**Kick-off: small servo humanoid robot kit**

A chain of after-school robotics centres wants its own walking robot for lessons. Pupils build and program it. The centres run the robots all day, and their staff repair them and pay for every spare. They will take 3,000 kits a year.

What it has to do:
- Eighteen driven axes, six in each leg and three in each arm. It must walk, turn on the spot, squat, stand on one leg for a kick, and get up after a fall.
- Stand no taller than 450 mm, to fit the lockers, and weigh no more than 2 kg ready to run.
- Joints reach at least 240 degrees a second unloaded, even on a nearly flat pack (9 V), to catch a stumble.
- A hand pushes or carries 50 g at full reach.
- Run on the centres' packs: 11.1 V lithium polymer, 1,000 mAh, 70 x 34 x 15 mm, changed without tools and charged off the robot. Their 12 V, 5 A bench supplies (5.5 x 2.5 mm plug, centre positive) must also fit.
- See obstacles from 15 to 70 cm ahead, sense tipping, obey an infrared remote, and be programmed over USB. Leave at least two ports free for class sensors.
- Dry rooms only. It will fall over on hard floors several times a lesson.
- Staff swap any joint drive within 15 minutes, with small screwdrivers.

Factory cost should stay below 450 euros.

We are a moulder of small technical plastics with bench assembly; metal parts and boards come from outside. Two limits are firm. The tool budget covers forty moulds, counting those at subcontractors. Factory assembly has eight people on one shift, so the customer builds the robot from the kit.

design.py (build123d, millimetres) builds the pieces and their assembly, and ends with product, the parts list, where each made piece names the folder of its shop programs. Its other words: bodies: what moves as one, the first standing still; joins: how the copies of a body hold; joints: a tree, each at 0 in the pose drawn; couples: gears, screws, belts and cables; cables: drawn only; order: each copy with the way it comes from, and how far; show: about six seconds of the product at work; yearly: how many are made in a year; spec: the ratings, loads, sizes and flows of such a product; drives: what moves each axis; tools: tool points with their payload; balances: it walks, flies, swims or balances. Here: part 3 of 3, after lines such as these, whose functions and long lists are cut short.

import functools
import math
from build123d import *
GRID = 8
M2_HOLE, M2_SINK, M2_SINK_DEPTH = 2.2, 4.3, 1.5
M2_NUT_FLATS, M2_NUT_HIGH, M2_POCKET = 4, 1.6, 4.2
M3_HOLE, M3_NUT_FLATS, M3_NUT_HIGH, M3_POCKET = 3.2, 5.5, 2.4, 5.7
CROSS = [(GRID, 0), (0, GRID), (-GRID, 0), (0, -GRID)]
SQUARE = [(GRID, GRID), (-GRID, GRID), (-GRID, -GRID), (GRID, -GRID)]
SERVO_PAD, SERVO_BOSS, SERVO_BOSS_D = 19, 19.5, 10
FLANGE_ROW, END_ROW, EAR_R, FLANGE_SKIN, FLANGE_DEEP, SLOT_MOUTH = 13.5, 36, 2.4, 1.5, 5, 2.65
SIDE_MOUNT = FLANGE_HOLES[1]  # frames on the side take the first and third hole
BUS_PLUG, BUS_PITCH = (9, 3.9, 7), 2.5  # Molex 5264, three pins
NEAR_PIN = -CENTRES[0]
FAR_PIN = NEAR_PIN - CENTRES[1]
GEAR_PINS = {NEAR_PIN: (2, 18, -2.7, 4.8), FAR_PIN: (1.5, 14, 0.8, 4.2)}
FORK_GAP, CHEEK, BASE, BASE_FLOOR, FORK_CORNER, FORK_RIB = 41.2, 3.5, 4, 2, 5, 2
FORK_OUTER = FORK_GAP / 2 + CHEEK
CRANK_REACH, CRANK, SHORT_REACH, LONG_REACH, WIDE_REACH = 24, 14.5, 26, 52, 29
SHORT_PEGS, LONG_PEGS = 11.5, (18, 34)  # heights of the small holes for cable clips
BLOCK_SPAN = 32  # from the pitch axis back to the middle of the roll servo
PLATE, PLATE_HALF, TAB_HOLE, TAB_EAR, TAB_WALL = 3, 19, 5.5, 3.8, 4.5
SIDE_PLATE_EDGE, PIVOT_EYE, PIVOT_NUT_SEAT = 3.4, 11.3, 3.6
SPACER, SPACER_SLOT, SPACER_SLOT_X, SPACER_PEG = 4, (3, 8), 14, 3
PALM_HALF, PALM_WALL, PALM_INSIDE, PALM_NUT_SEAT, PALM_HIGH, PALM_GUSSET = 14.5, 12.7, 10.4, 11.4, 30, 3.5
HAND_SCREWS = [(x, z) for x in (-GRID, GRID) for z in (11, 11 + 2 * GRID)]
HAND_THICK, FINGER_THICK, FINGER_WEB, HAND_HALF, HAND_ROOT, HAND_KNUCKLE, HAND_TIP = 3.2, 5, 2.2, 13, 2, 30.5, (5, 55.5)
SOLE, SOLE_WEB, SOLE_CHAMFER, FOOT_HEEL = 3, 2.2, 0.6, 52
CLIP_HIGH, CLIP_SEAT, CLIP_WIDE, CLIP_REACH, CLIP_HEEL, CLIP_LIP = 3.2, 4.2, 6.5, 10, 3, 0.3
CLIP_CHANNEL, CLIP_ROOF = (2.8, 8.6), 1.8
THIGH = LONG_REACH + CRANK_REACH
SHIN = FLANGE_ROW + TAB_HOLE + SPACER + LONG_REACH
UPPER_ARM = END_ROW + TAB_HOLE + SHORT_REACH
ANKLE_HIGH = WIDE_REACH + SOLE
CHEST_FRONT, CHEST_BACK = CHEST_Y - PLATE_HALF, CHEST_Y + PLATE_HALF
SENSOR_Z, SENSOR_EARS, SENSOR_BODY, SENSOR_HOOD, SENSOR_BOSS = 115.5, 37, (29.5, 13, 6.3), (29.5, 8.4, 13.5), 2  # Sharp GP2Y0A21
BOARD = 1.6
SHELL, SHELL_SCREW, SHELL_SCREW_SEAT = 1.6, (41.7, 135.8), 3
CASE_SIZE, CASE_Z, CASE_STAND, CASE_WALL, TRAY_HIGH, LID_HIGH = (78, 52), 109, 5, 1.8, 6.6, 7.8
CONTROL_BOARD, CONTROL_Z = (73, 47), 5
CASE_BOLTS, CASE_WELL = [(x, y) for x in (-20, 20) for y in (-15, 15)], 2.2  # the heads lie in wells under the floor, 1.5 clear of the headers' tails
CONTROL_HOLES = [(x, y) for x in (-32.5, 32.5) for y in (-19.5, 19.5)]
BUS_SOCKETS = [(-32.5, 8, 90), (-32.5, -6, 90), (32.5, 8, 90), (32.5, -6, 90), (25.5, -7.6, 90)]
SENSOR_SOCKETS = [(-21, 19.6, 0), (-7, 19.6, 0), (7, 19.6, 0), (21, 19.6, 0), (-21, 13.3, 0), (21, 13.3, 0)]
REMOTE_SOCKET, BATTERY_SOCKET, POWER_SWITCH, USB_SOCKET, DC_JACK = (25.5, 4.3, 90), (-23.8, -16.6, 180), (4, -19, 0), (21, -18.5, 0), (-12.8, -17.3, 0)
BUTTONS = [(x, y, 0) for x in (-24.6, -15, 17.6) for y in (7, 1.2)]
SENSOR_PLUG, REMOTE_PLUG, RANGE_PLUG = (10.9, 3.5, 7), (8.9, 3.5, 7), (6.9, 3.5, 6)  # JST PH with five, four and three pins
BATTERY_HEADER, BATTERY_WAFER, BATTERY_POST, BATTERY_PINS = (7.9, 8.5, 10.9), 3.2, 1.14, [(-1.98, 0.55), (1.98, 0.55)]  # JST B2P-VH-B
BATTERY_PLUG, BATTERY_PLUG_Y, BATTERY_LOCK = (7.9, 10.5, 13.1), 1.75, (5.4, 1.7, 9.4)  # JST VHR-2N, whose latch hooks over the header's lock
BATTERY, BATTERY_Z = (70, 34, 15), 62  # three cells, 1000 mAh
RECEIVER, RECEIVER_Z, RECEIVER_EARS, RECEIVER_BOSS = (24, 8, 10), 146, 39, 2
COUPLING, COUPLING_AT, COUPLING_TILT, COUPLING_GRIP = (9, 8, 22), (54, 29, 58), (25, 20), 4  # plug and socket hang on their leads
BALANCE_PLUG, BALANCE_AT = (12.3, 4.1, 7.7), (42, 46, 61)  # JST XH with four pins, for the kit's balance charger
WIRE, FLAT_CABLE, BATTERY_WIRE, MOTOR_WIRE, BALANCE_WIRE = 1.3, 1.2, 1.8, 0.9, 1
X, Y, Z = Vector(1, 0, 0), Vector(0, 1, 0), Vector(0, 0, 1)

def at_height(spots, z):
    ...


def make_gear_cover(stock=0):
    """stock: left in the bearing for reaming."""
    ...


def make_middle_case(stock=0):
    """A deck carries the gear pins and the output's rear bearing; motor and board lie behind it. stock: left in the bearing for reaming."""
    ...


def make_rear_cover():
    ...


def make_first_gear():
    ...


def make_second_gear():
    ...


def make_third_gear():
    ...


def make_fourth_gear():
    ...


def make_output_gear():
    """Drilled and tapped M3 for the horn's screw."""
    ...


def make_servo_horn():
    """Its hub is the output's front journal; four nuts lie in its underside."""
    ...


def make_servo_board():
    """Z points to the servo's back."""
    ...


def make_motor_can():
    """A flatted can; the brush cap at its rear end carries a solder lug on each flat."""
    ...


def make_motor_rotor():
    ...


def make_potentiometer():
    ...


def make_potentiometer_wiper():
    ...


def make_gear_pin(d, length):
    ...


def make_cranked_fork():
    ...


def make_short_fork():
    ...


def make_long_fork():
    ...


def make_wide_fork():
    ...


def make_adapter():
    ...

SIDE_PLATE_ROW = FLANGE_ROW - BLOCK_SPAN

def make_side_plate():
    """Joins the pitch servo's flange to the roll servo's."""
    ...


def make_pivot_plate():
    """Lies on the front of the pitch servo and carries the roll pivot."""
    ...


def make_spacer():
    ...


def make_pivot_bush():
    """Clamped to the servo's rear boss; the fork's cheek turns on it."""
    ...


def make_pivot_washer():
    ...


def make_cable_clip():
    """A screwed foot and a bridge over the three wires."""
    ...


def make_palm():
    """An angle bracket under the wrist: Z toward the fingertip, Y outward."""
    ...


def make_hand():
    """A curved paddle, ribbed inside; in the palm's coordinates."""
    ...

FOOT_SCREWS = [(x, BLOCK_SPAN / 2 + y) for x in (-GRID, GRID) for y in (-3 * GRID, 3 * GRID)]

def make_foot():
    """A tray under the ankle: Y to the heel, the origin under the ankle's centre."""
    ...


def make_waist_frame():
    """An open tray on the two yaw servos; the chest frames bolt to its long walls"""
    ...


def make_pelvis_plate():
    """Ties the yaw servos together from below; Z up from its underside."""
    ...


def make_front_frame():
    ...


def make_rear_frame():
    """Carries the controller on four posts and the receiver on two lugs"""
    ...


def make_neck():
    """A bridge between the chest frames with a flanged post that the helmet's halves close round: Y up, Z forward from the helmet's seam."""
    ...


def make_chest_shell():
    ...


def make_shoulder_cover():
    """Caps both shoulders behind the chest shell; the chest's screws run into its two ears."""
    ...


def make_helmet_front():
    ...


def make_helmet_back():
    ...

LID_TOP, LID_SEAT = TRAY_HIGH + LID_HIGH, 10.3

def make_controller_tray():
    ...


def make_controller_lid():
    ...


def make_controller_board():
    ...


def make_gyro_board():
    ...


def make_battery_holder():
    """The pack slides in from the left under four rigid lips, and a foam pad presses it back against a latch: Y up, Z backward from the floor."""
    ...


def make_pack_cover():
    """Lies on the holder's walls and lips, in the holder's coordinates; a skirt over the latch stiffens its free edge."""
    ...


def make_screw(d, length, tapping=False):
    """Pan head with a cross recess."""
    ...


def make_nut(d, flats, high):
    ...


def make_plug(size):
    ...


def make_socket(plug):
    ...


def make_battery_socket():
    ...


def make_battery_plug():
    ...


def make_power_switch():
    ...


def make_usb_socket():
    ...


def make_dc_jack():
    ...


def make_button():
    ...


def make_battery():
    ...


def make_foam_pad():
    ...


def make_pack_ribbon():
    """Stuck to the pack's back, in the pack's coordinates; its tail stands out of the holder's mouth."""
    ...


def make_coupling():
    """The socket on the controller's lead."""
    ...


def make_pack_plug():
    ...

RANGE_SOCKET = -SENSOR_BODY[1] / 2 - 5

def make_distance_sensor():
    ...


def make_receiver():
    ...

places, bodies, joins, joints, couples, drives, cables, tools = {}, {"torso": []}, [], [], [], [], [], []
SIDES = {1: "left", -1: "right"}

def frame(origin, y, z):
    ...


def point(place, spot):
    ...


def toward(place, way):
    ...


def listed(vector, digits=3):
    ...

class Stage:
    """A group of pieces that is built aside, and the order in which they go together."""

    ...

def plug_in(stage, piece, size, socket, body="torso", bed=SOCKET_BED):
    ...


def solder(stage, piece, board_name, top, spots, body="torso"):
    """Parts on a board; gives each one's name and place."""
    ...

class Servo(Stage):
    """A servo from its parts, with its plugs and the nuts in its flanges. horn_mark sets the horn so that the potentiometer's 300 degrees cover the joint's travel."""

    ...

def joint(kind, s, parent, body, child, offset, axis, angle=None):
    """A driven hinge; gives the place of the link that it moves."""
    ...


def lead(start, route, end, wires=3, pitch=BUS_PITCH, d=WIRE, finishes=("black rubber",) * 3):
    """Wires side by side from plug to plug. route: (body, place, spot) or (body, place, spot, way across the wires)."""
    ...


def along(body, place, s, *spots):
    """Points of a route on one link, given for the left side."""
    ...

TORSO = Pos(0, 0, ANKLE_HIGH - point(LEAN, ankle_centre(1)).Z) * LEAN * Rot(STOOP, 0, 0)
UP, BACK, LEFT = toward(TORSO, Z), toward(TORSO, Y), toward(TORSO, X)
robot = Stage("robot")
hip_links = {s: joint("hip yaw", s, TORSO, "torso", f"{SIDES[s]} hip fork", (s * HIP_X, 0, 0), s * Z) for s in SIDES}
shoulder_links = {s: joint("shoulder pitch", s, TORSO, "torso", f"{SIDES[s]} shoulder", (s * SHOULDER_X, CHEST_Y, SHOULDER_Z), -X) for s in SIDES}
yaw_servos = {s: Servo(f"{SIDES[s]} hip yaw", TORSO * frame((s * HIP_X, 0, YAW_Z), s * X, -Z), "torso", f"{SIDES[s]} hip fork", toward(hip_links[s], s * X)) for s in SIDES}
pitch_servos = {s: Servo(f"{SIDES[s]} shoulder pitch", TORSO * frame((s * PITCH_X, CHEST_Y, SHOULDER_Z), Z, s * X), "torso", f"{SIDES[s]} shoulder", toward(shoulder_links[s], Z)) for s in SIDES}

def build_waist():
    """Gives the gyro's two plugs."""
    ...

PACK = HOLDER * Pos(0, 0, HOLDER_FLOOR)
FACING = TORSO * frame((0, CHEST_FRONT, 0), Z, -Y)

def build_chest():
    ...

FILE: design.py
def build_shells():
    """Gives the ends of the distance sensor's and the receiver's leads."""
    eye, ear = FACING * Pos(0, SENSOR_Z, SENSOR_BOSS), TORSO * frame((0, CHEST_BACK + RECEIVER_BOSS, RECEIVER_Z), Z, Y)
    sensor = robot.put("Distance sensor", "torso", eye, -BACK)
    robot.fasten("Tapping screw 2.9x6.5", "torso", eye, [(s * SENSOR_EARS / 2, 0, 1.5) for s in SIDES], Z)
    plug = eye * frame((0, RANGE_SOCKET + 4, 2.6), Z, -Y)
    joins.append([robot.put("Range plug", "torso", plug, -UP, 10), sensor, "press"])  # friction lock
    robot.put("Shoulder cover", "torso", TORSO, BACK, 70)
    robot.put("Chest shell", "torso", FACING, -BACK)
    robot.fasten("Shell screw 2.2x13", "torso", FACING, [(s * SHELL_SCREW[0], SHELL_SCREW[1], SHELL_SCREW_SEAT) for s in SIDES], Z, 25)
    robot.put("Receiver", "torso", ear, BACK)
    robot.fasten("Tapping screw 2.2x6.5", "torso", ear, [(s * RECEIVER_EARS / 2, 0, 2) for s in SIDES], Z)
    return ("torso", plug * Pos(0, 0, RANGE_PLUG[2])), ("torso", ear * frame((-RECEIVER[0] / 2, 0, 6), Z, -X))


def build_controller():
    """Gives its sockets by kind."""
    case = TORSO * frame((0, CHEST_BACK + CASE_STAND, CASE_Z), Z, Y)
    robot.put("Controller tray", "torso", case, BACK)
    robot.fasten("Tapping screw 2.2x6.5", "torso", case, at_height(CASE_BOLTS, CASE_WALL - CASE_WELL), Z)
    stuffed, top = Stage("controller board"), case * Pos(0, 0, CONTROL_Z + BOARD)
    bare = stuffed.put("Controller board", "torso", case * Pos(0, 0, CONTROL_Z))
    parts = {"Bus socket": BUS_SOCKETS, "Sensor socket": SENSOR_SOCKETS, "Remote socket": [REMOTE_SOCKET], "Battery socket": [BATTERY_SOCKET],
             "Power switch": [POWER_SWITCH], "USB socket": [USB_SOCKET], "DC jack": [DC_JACK], "Button": BUTTONS}
    sockets = {piece: solder(stuffed, piece, bare, top, spots) for piece, spots in parts.items()}
    robot.take(stuffed, BACK)
    robot.put("Controller lid", "torso", case, BACK)
    robot.fasten("Tapping screw 2.2x9.5", "torso", case, at_height(CONTROL_HOLES, LID_SEAT), Z)
    return sockets


def adapter_on(stage, body, place, piece, fork_place, spacers):
    """An adapter, bolted back to back with a fork or palm, with spacers between."""
    stage.put(piece, body, fork_place)
    for k in range(spacers, 0, -1):
        stage.put("Spacer", body, place * Pos(0, 0, -k * SPACER), toward(place, Z), 20)
    stage.put("Adapter", body, place, toward(place, Z), 20)
    stage.fasten("Nut M2", body, fork_place, at_height(SQUARE, BASE_FLOOR), Z, 10)
    stage.fasten(("Screw M2x6", "Screw M2x10", "Screw M2x14")[spacers], body, place, at_height(SQUARE, PLATE - M2_SINK_DEPTH), Z, 25)


def seat_servo(stage, servo, adapter):
    stage.take(servo, toward(adapter, Z), 30)
    for side in (1, -1):
        servo.bolt_tab(stage, adapter, side)


def clip_on(stage, body, link, spot, out, reach):
    place = link * Location(Plane(spot, x_dir=reach, z_dir=out))
    stage.put("Cable clip", body, place, toward(place, Z), 15)
    stage.fasten("Tapping screw 1.6x8", body, place, [(0, 0, CLIP_SEAT)], Z)


CLIP_WIRES, CLIP_BED = sum(CLIP_CHANNEL) / 2, FORK_OUTER + CLIP_ROOF / 2

def build_arm(s, socket):
    side, shoulder = SIDES[s], shoulder_links[s]
    collar, upper_body, fore_body = f"{side} shoulder", f"{side} upper arm", f"{side} forearm"
    upper = joint("shoulder roll", s, shoulder, collar, upper_body, (s * CRANK_REACH, 0, -CRANK), -s * Y)
    fore = joint("elbow", s, upper, upper_body, fore_body, (0, 0, -UPPER_ARM), s * Y)
    end = END_ROW + TAB_HOLE
    shoulder_fork, elbow_fork = shoulder * frame((0, 0, 0), -Z, s * X), upper * frame((0, 0, -end), s * X, -Z)
    robot.put("Cranked fork", collar, shoulder_fork, s * LEFT)
    robot.fasten("Screw M2x6", collar, shoulder_fork, at_height(CROSS, BASE_FLOOR), Z, 12)

    roll = Servo(f"{side} shoulder roll", upper * frame((0, 0, 0), Z, -Y), upper_body, collar, toward(shoulder, -s * X))
    arm, adapter = Stage(upper_body), upper * frame((0, 0, -end), s * X, Z)
    adapter_on(arm, upper_body, adapter, "Short fork", elbow_fork, 0)
    seat_servo(arm, roll, adapter)
    peg = -end - SHORT_PEGS
    clip_on(arm, upper_body, upper, (-s * GRID, FORK_OUTER, peg), Y, s * X)
    robot.take(arm, toward(shoulder_fork, Z))
    roll.hinge(robot, shoulder_fork)

    elbow = Servo(f"{side} elbow", fore * frame((0, 0, 0), Z, -Y), fore_body, upper_body, toward(upper, Z))
    forearm, adapter = Stage(fore_body), fore * frame((0, 0, -end), s * X, Z)
    palm = fore * frame((0, 0, -end - 2 * SPACER), s * X, -Z)
    adapter_on(forearm, fore_body, adapter, "Palm", palm, 2)
    hand = forearm.put("Hand", fore_body, palm, toward(palm, Y), 20)
    forearm.fasten("Nut M2", fore_body, palm, [(x, PALM_NUT_SEAT, z) for x, z in HAND_SCREWS], -Y, 8)
    forearm.fasten("Screw M2x6", fore_body, palm, [(x, PALM_WALL + HAND_THICK - M2_SINK_DEPTH - 0.3, z) for x, z in HAND_SCREWS], Y)
    seat_servo(forearm, elbow, adapter)
    robot.take(forearm, toward(elbow_fork, Z))
    elbow.hinge(robot, elbow_fork)
    tools.append({"on": hand, "at": listed(point(palm, (0, HAND_TIP[0], HAND_TIP[1] - 2)), 1), "payload_kg": 0.05})  # the paddle grips nothing: this is its push at the running torque

    pitch, outward = pitch_servos[s], toward(upper, s * X)
    route = along("torso", TORSO, s, (34.5, 40, 117), (42, 37, 115), (44, 24, 107), (36, 16.5, 102, Z), (14, 16.5, 101, Z), (6.4, 12, 101, Z), (5.8, 4, 101.3))
    lead(plug_in(robot, "Bus plug", BUS_PLUG, socket), route, pitch.plug(BACK))
    route = along("torso", TORSO, s, (5, -7.5, 104.5), (4.5, 2, 107, Z), (6, 12.2, 107, Z), (14, 16.5, 108, Z), (34, 16.5, 109, Z))
    route += along("torso", TORSO, s, (42, 17, 113), (43, 17.5, 124), (43, 23, 132), (43.5, 32, 132.5), (45, 38, 124), (49, 36, 110), (52, 32, 95))  # slack for the shoulder's 150 degrees each way
    route += along(upper_body, upper, s, (-15, 34, -16), (-7, 27, -18))
    lead(pitch.plug(-BACK), route, roll.plug(-outward))
    wires = CLIP_WIRES - GRID
    route = along(upper_body, upper, s, (4.5, 22.5, -22), (0, 24.5, -38, X), (wires, CLIP_BED, peg + 4, X), (wires, CLIP_BED, peg - 4, X), (2, 30, peg - 15)) + along(fore_body, fore, s, (6, 31, -9), (5.5, 24, -17))
    lead(roll.plug(outward), route, elbow.plug(toward(fore, s * X)))


def build_block(name, s, link, down, body, pitch_body, pitch_mark, roll_body, roll_mark):
    """Pitch servo, roll servo and three plates. down: the way in which the servos' tails point. Gives the stage, both servos and the roll pivot.
    The roll servo's sockets face the pitch servo, so its leads are plugged before the block is closed."""
    block = Stage(body)
    pitch = Servo(f"{name} pitch", link * frame((0, 0, 0), -down, -s * X), body, pitch_body, pitch_mark)
    roll = Servo(f"{name} roll", link * frame((0, BLOCK_SPAN, 0), -down, Y), body, roll_body, roll_mark)
    block.take(roll)
    plates = [link * Location(Plane(Vector(t * PLATE_HALF, BLOCK_SPAN, 0) + down * SIDE_MOUNT, x_dir=Y, z_dir=-t * X)) for t in (1, -1)]
    for plate in plates:
        block.put("Side plate", body, plate, toward(plate, -Z), 20)
        roll.bolt_tab(block, plate, 1)
    block.take(pitch, toward(link, -down))
    for plate in plates:
        pitch.bolt(block, [point(plate, (SIDE_PLATE_ROW, y, M2_SINK_DEPTH)) for y in (-GRID, GRID)], toward(plate, -Z))
    front, plate = Stage(name + " pivot plate"), link * frame(down * SIDE_MOUNT - Y * PLATE_HALF, -down, Y)
    front.put("Pivot plate", body, plate)
    front.fasten("Nut M3", body, plate, [(0, SIDE_MOUNT, PIVOT_NUT_SEAT)], Z, 8)
    block.take(front, toward(plate, -Z), 25)
    for side in (1, -1):
        pitch.bolt_tab(block, plate, side)
    return block, pitch, roll, link * frame((0, -SERVO_BOSS, 0), Z, -Y)


# Ways of the leads in a hip block, from the crossing of its axes
FROM_PITCH_SERVO = [(18.9, 6, -9.4, Y), (18.3, 7.7, -1, Y), (18.3, 11.5, 5.2), (19.5, 18.5, 5.2), (25, 23, 3.5), (34, 24, 6)]
FROM_ROLL_SERVO = [(5.6, 13.2, -9.6, X), (7.9, 14, -3.5), (12.5, 14.2, 1), (18, 14.4, 1.2), (25, 15.5, 1)]
ACROSS_BLOCK = [(18.9, -6, -9.4, Y), (18.3, -7.7, -1, Y), (18.2, -6.5, 8.6), (14.6, -2.5, 14.2), (4, 5.5, 14.2), (-4.5, 12, 11.5), (-7.7, 14, 2, X), (-5.8, 13.2, -9.6, X)]


def upside_down(spots):
    """The same way in an ankle block."""
    return [(x, y, -z, *across) for x, y, z, *across in spots]


def build_leg(s, socket):
    side, hip = SIDES[s], hip_links[s]
    fork_body, hip_body, thigh_body, shin_body, ankle_body, foot_body = (f"{side} {n}" for n in ("hip fork", "hip block", "thigh", "shin", "ankle block", "foot"))
    block = joint("hip roll", s, hip, fork_body, hip_body, (0, 0, 0), -s * Y)
    thigh = joint("hip pitch", s, block, hip_body, thigh_body, (0, 0, 0), -X)
    shin = joint("knee", s, thigh, thigh_body, shin_body, (0, CRANK, -THIGH), X)
    up = toward(shin.inverse(), Z)
    ankle = joint("ankle pitch", s, shin, shin_body, ankle_body, (0, -CRANK, -SHIN), -X, math.degrees(math.atan2(up.Y, up.Z)))
    foot = joint("ankle roll", s, ankle, ankle_body, foot_body, (0, 0, 0), -s * Y, -s * math.degrees(math.asin(up.X)))

    hip_fork = hip * frame((0, BLOCK_SPAN / 2, WIDE_REACH), X, -Z)
    robot.put("Wide fork", fork_body, hip_fork, -UP)
    robot.fasten("Screw M2x6", fork_body, hip, at_height(CROSS, WIDE_REACH - BASE_FLOOR), -Z, 12)
    stage, hip_pitch, hip_roll, pivot = build_block(f"{side} hip", s, block, -Z, hip_body, thigh_body, toward(thigh, Z), fork_body, toward(hip, Z))
    robot.take(stage, toward(hip_fork, Z))
    hip_roll.hinge(robot, hip_fork, pivot)

    stage, upper, lower = Stage(thigh_body), thigh * Pos(0, 0, -LONG_REACH), thigh * frame((0, 0, -LONG_REACH), Y, -Z)
    stage.put("Long fork", thigh_body, upper)
    stage.put("Cranked fork", thigh_body, lower, toward(lower, Z), 20)
    stage.fasten("Nut M2", thigh_body, lower, at_height(SQUARE, BASE_FLOOR), Z, 10)
    stage.fasten("Screw M2x6", thigh_body, upper, at_height(SQUARE, BASE_FLOOR), Z, 12)
    peg = LONG_REACH - LONG_PEGS[0]
    clip_on(stage, thigh_body, thigh, (s * FORK_OUTER, -GRID, -peg), s * X, Y)
    robot.take(stage, toward(thigh, -Z), 70)
    hip_pitch.hinge(robot, upper)

    knee = Servo(f"{side} knee", shin * frame((0, 0, 0), Y, -s * X), shin_body, thigh_body, toward(thigh, Z))
    stage, adapter = Stage(shin_body), shin * Pos(0, -CRANK, -PLATE_HALF)
    shin_fork = shin * frame((0, -CRANK, LONG_REACH - SHIN), Y, -Z)
    adapter_on(stage, shin_body, adapter, "Long fork", shin_fork, 1)
    seat_servo(stage, knee, adapter)
    clip_on(stage, shin_body, shin, (s * FORK_OUTER, -CRANK - GRID, peg - SHIN), s * X, Y)
    robot.take(stage, toward(lower, Z))
    knee.hinge(robot, lower)

    stage, ankle_pitch, ankle_roll, pivot = build_block(f"{side} ankle", s, ankle, Z, ankle_body, shin_body, toward(shin, -Z), foot_body, toward(foot, -Z))
    robot.take(stage, toward(shin, -Z), 70)
    ankle_pitch.hinge(robot, shin_fork)
    stage, sole, ankle_fork = Stage(foot_body), foot * Pos(0, 0, -ANKLE_HIGH), foot * frame((0, BLOCK_SPAN / 2, -WIDE_REACH), -X, Z)
    stage.put("Foot", foot_body, sole)
    stage.put("Wide fork", foot_body, ankle_fork, Z, 20)
    stage.fasten("Nut M2", foot_body, sole * Rot(0, 0, 90), [(y, x, SOLE + BASE_FLOOR) for x, y in FOOT_SCREWS], Z, 10)
    stage.fasten("Screw M2x6", foot_body, sole, at_height(FOOT_SCREWS, M2_SINK_DEPTH + 0.3), -Z, 12)
    robot.take(stage, -Z)
    ankle_roll.hinge(robot, ankle_fork, pivot)

    # The leads leave the blocks behind the long forks' eyes and level with the roll axis, where nothing closes on them.
    yaw, wires = yaw_servos[s], CLIP_WIRES - GRID
    route = along("torso", TORSO, s, (34.5, 40, 103), (43, 39, 98), (50, 28, 85), (54, 12, 75), (50, 0, 70.6, Y), (38, -2, 70.5, Y), (29.5, -4, 70.2, Y))
    lead(plug_in(robot, "Bus plug", BUS_PLUG, socket), route, yaw.plug(-BACK))
    route = along("torso", TORSO, s, (29.5, 3, 71.1, Y), (38, 3.2, 71, Y), (49, 5, 70.2, Y), (56, 12, 62), (57, 17, 46)) + along(fork_body, hip, s, (27, 22, 34), (37, 24, 22))
    lead(yaw.plug(BACK), route + along(hip_body, block, s, *FROM_PITCH_SERVO[::-1]), hip_pitch.plug(toward(block, Y)))
    lead(hip_pitch.plug(toward(block, -Y)), along(hip_body, block, s, *ACROSS_BLOCK), hip_roll.plug(toward(block, -s * X)))
    route = along(hip_body, block, s, *FROM_ROLL_SERVO, (33, 21, -4)) + along(thigh_body, thigh, s, (32, 15, -19), (CLIP_BED, wires, 4 - peg, Y), (CLIP_BED, wires, -4 - peg, Y), (30, 6, -53, Y), (32.5, 10, -70, Y))
    lead(hip_roll.plug(toward(block, s * X)), route + along(shin_body, shin, s, (32.5, -8, -8), (28, -15, -10.5), (21, -14.5, -6)), knee.plug(toward(shin, -Z)))
    wires -= CRANK
    route = along(shin_body, shin, s, (19.2, -18, 8.4, Z), (19.4, -25, 11, Z), (21, -31, 7), (23, -32, -2), (24.5, -23, -22, Y), (CLIP_BED, wires, peg - SHIN + 4, Y), (CLIP_BED, wires, peg - SHIN - 4, Y), (31, -14, 17 - SHIN), (37, -10, 4 - SHIN))
    lead(knee.plug(toward(shin, Z)), route + along(ankle_body, ankle, s, (34, 13, -1.5), *upside_down(FROM_ROLL_SERVO)[::-1]), ankle_roll.plug(toward(ankle, s * X)))
    lead(ankle_roll.plug(toward(ankle, -s * X)), along(ankle_body, ankle, s, *upside_down(ACROSS_BLOCK)[::-1]), ankle_pitch.plug(toward(ankle, -Y)))


# Supply and signals
# 11.1 V: lithium polymer pack (1000 mAh, protection board) -> 10 A fuse, or the 12 V 5 A centre-positive adapter at the DC jack, whose break contact opens the pack's minus
#   -> two transistors back to back, which the power switch works and which block a reversed adapter -> a resettable 3 A fuse for each of the five bus sockets.
#   The switch is the only stop: it cuts all eighteen servos. There are no brakes. All that lies on this rail bears 20 V. The pack is charged off the robot, through its balance plug.
# Each servo holds its own bridge, potentiometer and processor, with two leads to the motor. The bridge limits the current to 1.5 A and shuts itself off when hot; the processor ends a lasting stall; a thermistor beside the motor drops the torque at 70 C.
#   At the running load a servo draws 0.3 A, a leg 1.8 A. A stalled leg would draw 9 A and an arm 4.5 A: the chain's fuse passes such a peak for a moment, and opens before the 3 A plugs heat.
# Three-wire leads carry ground, 11.1 V and half-duplex 5 V TTL data:
#   arm: socket -> shoulder pitch -> shoulder roll -> elbow
#   leg: socket -> hip yaw -> hip pitch -> hip roll -> knee -> ankle roll -> ankle pitch
# 5 V, 0.11 A (regulator on the controller): the 3.3 V rail, bus driver, buzzer and six sensor ports; distance sensor on port 1, the gyro's two axes on ports 2 and 3, each by a flat cable.
# 3.3 V, 0.06 A (regulator): processor, microphone, lamps, and the receiver on its four-wire lead.
def wire_torso(sockets, gyro, eye, ear):
    flat = dict(wires=1, d=FLAT_CABLE)
    for s, end, socket in zip((-1, 1), gyro, (sockets["Sensor socket"][2], sockets["Sensor socket"][1])):
        route = along("torso", TORSO, s, (7, -3, 86), (4, 11, 88), (2.2, 16.5, 97), (2.2, 16.3, 128), (2.3, 16.3, 133), (2.8, 19.8, 136.5), (6, 33, 137), (7, 39, 132))
        lead(end, route, plug_in(robot, "Sensor plug", SENSOR_PLUG, socket), **flat)
    route = along("torso", TORSO, 1, (0, -27.5, 98), (0, -21, 95), (0, 8, 93), (0, 16.5, 101), (0, 16.3, 128), (0, 16.3, 133), (0.3, 19.8, 136.5), (4, 26, 138.6), (17, 33, 137.8), (21, 39, 132))
    lead(eye, route, plug_in(robot, "Sensor plug", SENSOR_PLUG, sockets["Sensor socket"][0]), **flat)
    route = along("torso", TORSO, 1, (17.5, 25, 146), (14, 35, 143), (-6, 42, 134), (-21, 43, 120), (-25.5, 39, 114))
    lead(ear, route, plug_in(robot, "Remote plug", REMOTE_PLUG, sockets["Remote socket"][0]), **flat)
    coupling, pair = TORSO * Pos(*COUPLING_AT) * Rot(*COUPLING_TILT, 0), dict(wires=2, pitch=3, d=BATTERY_WIRE, finishes=("black rubber", "black rubber"))
    joins.append([robot.put("Battery coupling", "torso", coupling, BACK), robot.put("Pack plug", "torso", coupling, toward(coupling, Z), 10), "press"])
    x, y, z = COUPLING_AT
    lead(("torso", PACK * frame((-BATTERY[0] / 2, 8, 7), Z, -X)), along("torso", TORSO, 1, (x - 12, y - 3, z + 15), (x - 7, y - 5, z + 22), (x + 1.5, y - 6, z + 19)), ("torso", coupling * Pos(0, 0, COUPLING[2] / 2)), **pair)
    route = along("torso", TORSO, 1, (x - 9, y + 9, z - 11.5), (x - 18, y + 15, z - 5), (29, 47, 72), (25, 52, 84), (23.8, 50.5, 92))
    lead(("torso", coupling * frame((0, 0, -COUPLING[2] / 2), Y, -Z)), route, plug_in(robot, "Battery plug", BATTERY_PLUG, sockets["Battery socket"][0], bed=BATTERY_WAFER), **pair)
    x, y, z = BALANCE_AT
    balance = TORSO * frame((x, y + BALANCE_PLUG[2], z), -X, -Y)
    robot.put("Balance plug", "torso", balance, BACK)
    lead(("torso", PACK * frame((-BATTERY[0] / 2, z - BATTERY_Z, 7), Z, -X)), along("torso", TORSO, 1, (x, y - 12, z)), ("torso", balance * Pos(0, 0, BALANCE_PLUG[2])),
         wires=4, pitch=BUS_PITCH, d=BALANCE_WIRE, finishes=("black rubber",) * 3 + ("red rubber",))


gyro_plugs = build_waist()
build_chest()
sensor_end, receiver_end = build_shells()
controller = build_controller()
for s in SIDES:
    build_arm(s, controller["Bus socket"][1 - s])
    build_leg(s, controller["Bus socket"][2 - s])
wire_torso(controller, gyro_plugs, sensor_end, receiver_end)


def copies(piece, shape):
    return [place * shape for place in places[piece]]


if __name__ == "__main__":
    assembly = Compound(children=[
        *copies("Cranked fork", make_cranked_fork()),  # Cranked fork
        *copies("Short fork", make_short_fork()),  # Short fork
        *copies("Long fork", make_long_fork()),  # Long fork
        *copies("Wide fork", make_wide_fork()),  # Wide fork
        *copies("Adapter", make_adapter()),  # Adapter
        *copies("Side plate", make_side_plate()),  # Side plate
        *copies("Pivot plate", make_pivot_plate()),  # Pivot plate
        *copies("Spacer", make_spacer()),  # Spacer
        *copies("Palm", make_palm()),  # Palm
        *copies("Hand", make_hand()),  # Hand
        *copies("Foot", make_foot()),  # Foot
        *copies("Waist frame", make_waist_frame()),  # Waist frame
        *copies("Pelvis plate", make_pelvis_plate()),  # Pelvis plate
        *copies("Front frame", make_front_frame()),  # Front frame
        *copies("Rear frame", make_rear_frame()),  # Rear frame
        *copies("Neck", make_neck()),  # Neck
        *copies("Battery holder", make_battery_holder()),  # Battery holder
        *copies("Pack cover", make_pack_cover()),  # Pack cover
        *copies("Gear cover", make_gear_cover()),  # Gear cover
        *copies("Middle case", make_middle_case()),  # Middle case
        *copies("Rear cover", make_rear_cover()),  # Rear cover
        *copies("Servo horn", make_servo_horn()),  # Servo horn
        *copies("First gear", make_first_gear()),  # First gear
        *copies("Second gear", make_second_gear()),  # Second gear
        *copies("Third gear", make_third_gear()),  # Third gear
        *copies("Fourth gear", make_fourth_gear()),  # Fourth gear
        *copies("Output gear", make_output_gear()),  # Output gear
        *copies("Servo board", make_servo_board()),  # Servo board
        *copies("Pivot bush", make_pivot_bush()),  # Pivot bush
        *copies("Pivot washer", make_pivot_washer()),  # Pivot washer
        *copies("Cable clip", make_cable_clip()),  # Cable clip
        *copies("Chest shell", make_chest_shell()),  # Chest shell
        *copies("Helmet front", make_helmet_front()),  # Helmet front
        *copies("Helmet back", make_helmet_back()),  # Helmet back
        *copies("Shoulder cover", make_shoulder_cover()),  # Shoulder cover
        *copies("Controller tray", make_controller_tray()),  # Controller tray
        *copies("Controller lid", make_controller_lid()),  # Controller lid
        *copies("Controller board", make_controller_board()),  # Controller board
        *copies("Gyro board", make_gyro_board()),  # Gyro board
        *copies("Gear pin", make_gear_pin(*GEAR_PINS[FAR_PIN][:2])),  # Gear pin
        *copies("Thick gear pin", make_gear_pin(*GEAR_PINS[NEAR_PIN][:2])),  # Thick gear pin
        *copies("Motor can", make_motor_can()),  # Motor can
        *copies("Motor rotor", make_motor_rotor()),  # Motor rotor
        *copies("Potentiometer", make_potentiometer()),  # Potentiometer
        *copies("Potentiometer wiper", make_potentiometer_wiper()),  # Potentiometer wiper
        *copies("Battery", make_battery()),  # Battery
        *copies("Battery coupling", make_coupling()),  # Battery coupling
        *copies("Pack plug", make_pack_plug()),  # Pack plug
        *copies("Balance plug", make_plug(BALANCE_PLUG)),  # Balance plug
        *copies("Foam pad", make_foam_pad()),  # Foam pad
        *copies("Pack ribbon", make_pack_ribbon()),  # Pack ribbon
        *copies("Distance sensor", make_distance_sensor()),  # Distance sensor
        *copies("Receiver", make_receiver()),  # Receiver
        *copies("Bus plug", make_plug(BUS_PLUG)),  # Bus plug
        *copies("Bus socket", make_socket(BUS_PLUG)),  # Bus socket
        *copies("Sensor plug", make_plug(SENSOR_PLUG)),  # Sensor plug
        *copies("Sensor socket", make_socket(SENSOR_PLUG)),  # Sensor socket
        *copies("Remote plug", make_plug(REMOTE_PLUG)),  # Remote plug
        *copies("Remote socket", make_socket(REMOTE_PLUG)),  # Remote socket
        *copies("Range plug", make_plug(RANGE_PLUG)),  # Range plug
        *copies("Battery plug", make_battery_plug()),  # Battery plug
        *copies("Battery socket", make_battery_socket()),  # Battery socket
        *copies("Power switch", make_power_switch()),  # Power switch
        *copies("USB socket", make_usb_socket()),  # USB socket
        *copies("DC jack", make_dc_jack()),  # DC jack
        *copies("Button", make_button()),  # Button
        *copies("Screw M2x6", make_screw(2, 6)),  # Screw M2x6
        *copies("Screw M2x10", make_screw(2, 10)),  # Screw M2x10
        *copies("Screw M2x14", make_screw(2, 14)),  # Screw M2x14
        *copies("Case screw 1.6x30", make_screw(1.6, 30, True)),  # Case screw 1.6x30
        *copies("Horn screw M3x8", make_screw(3, 8)),  # Horn screw M3x8
        *copies("Tapping screw 1.6x8", make_screw(1.6, 8, True)),  # Tapping screw 1.6x8
        *copies("Pivot screw M3x10", make_screw(3, 10)),  # Pivot screw M3x10
        *copies("Nut M2", make_nut(2, M2_NUT_FLATS, M2_NUT_HIGH)),  # Nut M2
        *copies("Nut M3", make_nut(3, M3_NUT_FLATS, M3_NUT_HIGH)),  # Nut M3
        *copies("Tapping screw 2.2x6.5", make_screw(2.2, 6.5, True)),  # Tapping screw 2.2x6.5
        *copies("Tapping screw 2.2x9.5", make_screw(2.2, 9.5, True)),  # Tapping screw 2.2x9.5
        *copies("Tapping screw 2.9x6.5", make_screw(2.9, 6.5, True)),  # Tapping screw 2.9x6.5
        *copies("Shell screw 2.2x13", make_screw(2.2, 13, True)),  # Shell screw 2.2x13
    ])

GREY, BLACK, WHITE, SMOKE = "#c9cccc plastic", "#232326 plastic", "#efeee6 plastic", "#b9b8bd plastic"
GEAR_STEEL = "case-hardening steel 16MnCr5"
MOTOR = "brushed DC motor 12 V, 15000 rpm, 1.5 A and 9 mN m at stall, with a nine-tooth pinion"
POTENTIOMETER = "Murata SV01 rotary position sensor, potentiometer 10 kohm"


def made(folder, material="PC-ABS", finish=GREY):
    return {"folder": folder, "material": material, "finish": finish}


def unit(name, finish, grams):
    return {"bought": name, "finish": finish, "grams": grams}


def stride(side, other):
    lift = {"hip pitch": 45, "knee": 75, "ankle pitch": 30}
    return {**{f"{side} {k}": v for k, v in lift.items()}, **{f"{other} {k}": 0 for k in lift}, f"{side} shoulder pitch": -35, f"{other} shoulder pitch": 55}


AT_REST = {d["joint"]: 0 for d in drives}

product = {
    "name": "Small servo humanoid robot kit, 18 axes",
    "yearly": 3000,
    "pieces": {
        "Cranked fork": made("cranked_fork"),
        "Short fork": made("short_fork"),
        "Long fork": made("long_fork"),
        "Wide fork": made("wide_fork"),
        "Adapter": made("adapter"),
        "Side plate": made("side_plate"),
        "Pivot plate": made("pivot_plate"),
        "Spacer": made("spacer"),
        "Palm": made("palm"),
        "Hand": made("hand"),
        "Foot": made("foot"),
        "Waist frame": made("waist_frame"),
        "Pelvis plate": made("pelvis_plate"),
        "Front frame": made("front_frame"),
        "Rear frame": made("rear_frame"),
        "Neck": made("neck"),
        "Battery holder": made("battery_holder"),
        "Pack cover": made("pack_cover"),
        "Gear cover": made("gear_cover", "PA6-GF30", BLACK),
        "Middle case": made("middle_case", "PA6-GF30", BLACK),
        "Rear cover": made("rear_cover", "PA6-GF30", BLACK),
        "Servo horn": made("servo_horn", "acetal (POM)", BLACK),
        "First gear": made("first_gear", "acetal (POM)", WHITE),
        "Second gear": made("second_gear", "PA6-GF30", WHITE),
        "Third gear": made("third_gear", GEAR_STEEL, "steel"),
        "Fourth gear": made("fourth_gear", GEAR_STEEL, "steel"),
        "Output gear": made("output_gear", GEAR_STEEL, "steel"),
        "Servo board": made("servo_board", "FR4", "green"),
        "Pivot bush": made("pivot_bush", "acetal (POM)", "white plastic"),
        "Pivot washer": made("pivot_washer", "acetal (POM)", "white plastic"),
        "Cable clip": made("cable_clip", "PA6", BLACK),
        "Chest shell": made("chest_shell", "ABS", "#a9a3cf paint"),
        "Helmet front": made("helmet_front", "ABS", "#8f89a8 paint"),
        "Helmet back": made("helmet_back", "ABS", SMOKE),
        "Shoulder cover": made("shoulder_cover", "ABS", SMOKE),
        "Controller tray": made("controller_tray", "ABS", "#9a9d9f plastic"),
        "Controller lid": made("controller_lid", "ABS", "#9a9d9f plastic"),
        "Controller board": made("controller_board", "FR4", "green"),
        "Gyro board": made("gyro_board", "FR4", "green"),
        "Gear pin": unit("hardened and ground dowel pin ISO 8734 1.5 x 14", "steel", 0.2) | {"material": "bearing steel 100Cr6"},
        "Thick gear pin": unit("hardened and ground dowel pin ISO 8734 2 x 18", "steel", 0.44) | {"material": "bearing steel 100Cr6"},
        "Motor can": unit(MOTOR, "steel", 13.5),
        "Motor rotor": unit(MOTOR, "brass", 0.3),
        "Potentiometer": unit(POTENTIOMETER, BLACK, 0.3),
        "Potentiometer wiper": unit(POTENTIOMETER, WHITE, 0.1),
        "Battery": unit("lithium polymer battery pack 11.1 V 1000 mAh with balance lead, and a protection board that reads its own thermistor", "#d8d9dc plastic", 85),
        "Battery coupling": unit("two-pole battery socket 10 A", WHITE, 1.1),
        "Pack plug": unit("two-pole battery plug 10 A", WHITE, 0.9),
        "Balance plug": unit("JST XH four-pin balance plug", WHITE, 0.4),
        "Foam pad": unit("self-adhesive foam pad 20 x 10 x 3", "black rubber", 0.1) | {"material": "foam"},
        "Pack ribbon": unit("self-adhesive polyester ribbon 40 x 8 x 0.3", "red rubber", 0.1),
        "Distance sensor": unit("Sharp GP2Y0A21 infrared distance sensor 5 V, 10 to 80 cm", BLACK, 3.6),
        "Receiver": unit("infrared remote receiver module 3.3 V", BLACK, 3),
        "Bus plug": unit("Molex 5264 three-pin plug", WHITE, 0.3),
        "Bus socket": unit("Molex 5267 three-pin header", WHITE, 0.3),
        "Sensor plug": unit("JST PH five-pin plug", WHITE, 0.3),
        "Sensor socket": unit("JST PH five-pin header", WHITE, 0.3),
        "Remote plug": unit("JST PH four-pin plug", WHITE, 0.2),
        "Remote socket": unit("JST PH four-pin header", WHITE, 0.3),
        "Range plug": unit("JST PH three-pin plug", WHITE, 0.2),
        "Battery plug": unit("JST VH two-pin plug 10 A", WHITE, 0.6),
        "Battery socket": unit("JST VH two-pin header 10 A", WHITE, 0.6),
        "Power switch": unit("slide switch 28 V 6 A, pins at 4.7", BLACK, 1.5),
        "USB socket": unit("USB mini B socket, upright", "steel", 0.8),
        "DC jack": unit("DC barrel jack 5.5 x 2.5, upright, centre positive, with break contact on the sleeve, 24 V 10 A", BLACK, 1.5),
        "Button": unit("tactile push button 4.5 x 4.5, 9 high", BLACK, 0.2),
        "Screw M2x6": {"bought": "ISO7045 M2x6"},
        "Screw M2x10": {"bought": "ISO7045 M2x10"},
        "Screw M2x14": {"bought": "ISO7045 M2x14"},
        "Case screw 1.6x30": {"bought": "TAPPING 1.6x30"},
        "Horn screw M3x8": {"bought": "ISO7045 M3x8"},
        "Tapping screw 1.6x8": {"bought": "TAPPING 1.6x8"},
        "Pivot screw M3x10": {"bought": "ISO7045 M3x10"},
        "Nut M2": {"bought": "ISO4032 M2"},
        "Nut M3": {"bought": "ISO4032 M3"},
        "Tapping screw 2.2x6.5": {"bought": "TAPPING 2.2x6.5"},
        "Tapping screw 2.2x9.5": {"bought": "TAPPING 2.2x9.5"},
        "Tapping screw 2.9x6.5": {"bought": "TAPPING 2.9x6.5"},
        "Shell screw 2.2x13": {"bought": "TAPPING 2.2x13", "finish": "blackened steel"},
    },
    "bodies": bodies,
    "joins": joins,
    "joints": joints,
    "couples": couples,
    "drives": drives,
    "tools": tools,
    "balances": True,
    "cables": cables,
    "order": robot.steps,
    "show": [
        {"move": stride("left", "right"), "seconds": 0.9},
        {"move": stride("right", "left"), "seconds": 1.1},
        {"move": {**AT_REST, "right hip yaw": 15, "right hip roll": 18, "right hip pitch": 30, "right knee": 40, "right ankle pitch": 15, "right ankle roll": 12,
                  "left shoulder roll": 60, "right shoulder roll": 60, "left elbow": 40, "right elbow": 40}, "seconds": 1},
        {"move": {**AT_REST, "left hip yaw": 25, "left hip roll": 22, "left hip pitch": 35, "left knee": 55, "left ankle pitch": 20, "left ankle roll": -18,
                  "left shoulder roll": 105, "left elbow": -75, "right shoulder roll": 30, "right elbow": 50}, "seconds": 1.2},
        {"move": {"left elbow": -10}, "seconds": 0.4},
        {"move": {"left elbow": -75}, "seconds": 0.4},
        {"move": AT_REST, "seconds": 1.2},
    ],
    "spec": {"size": [None, None, 392], "grams": 1700, "volts": 11.1},
}
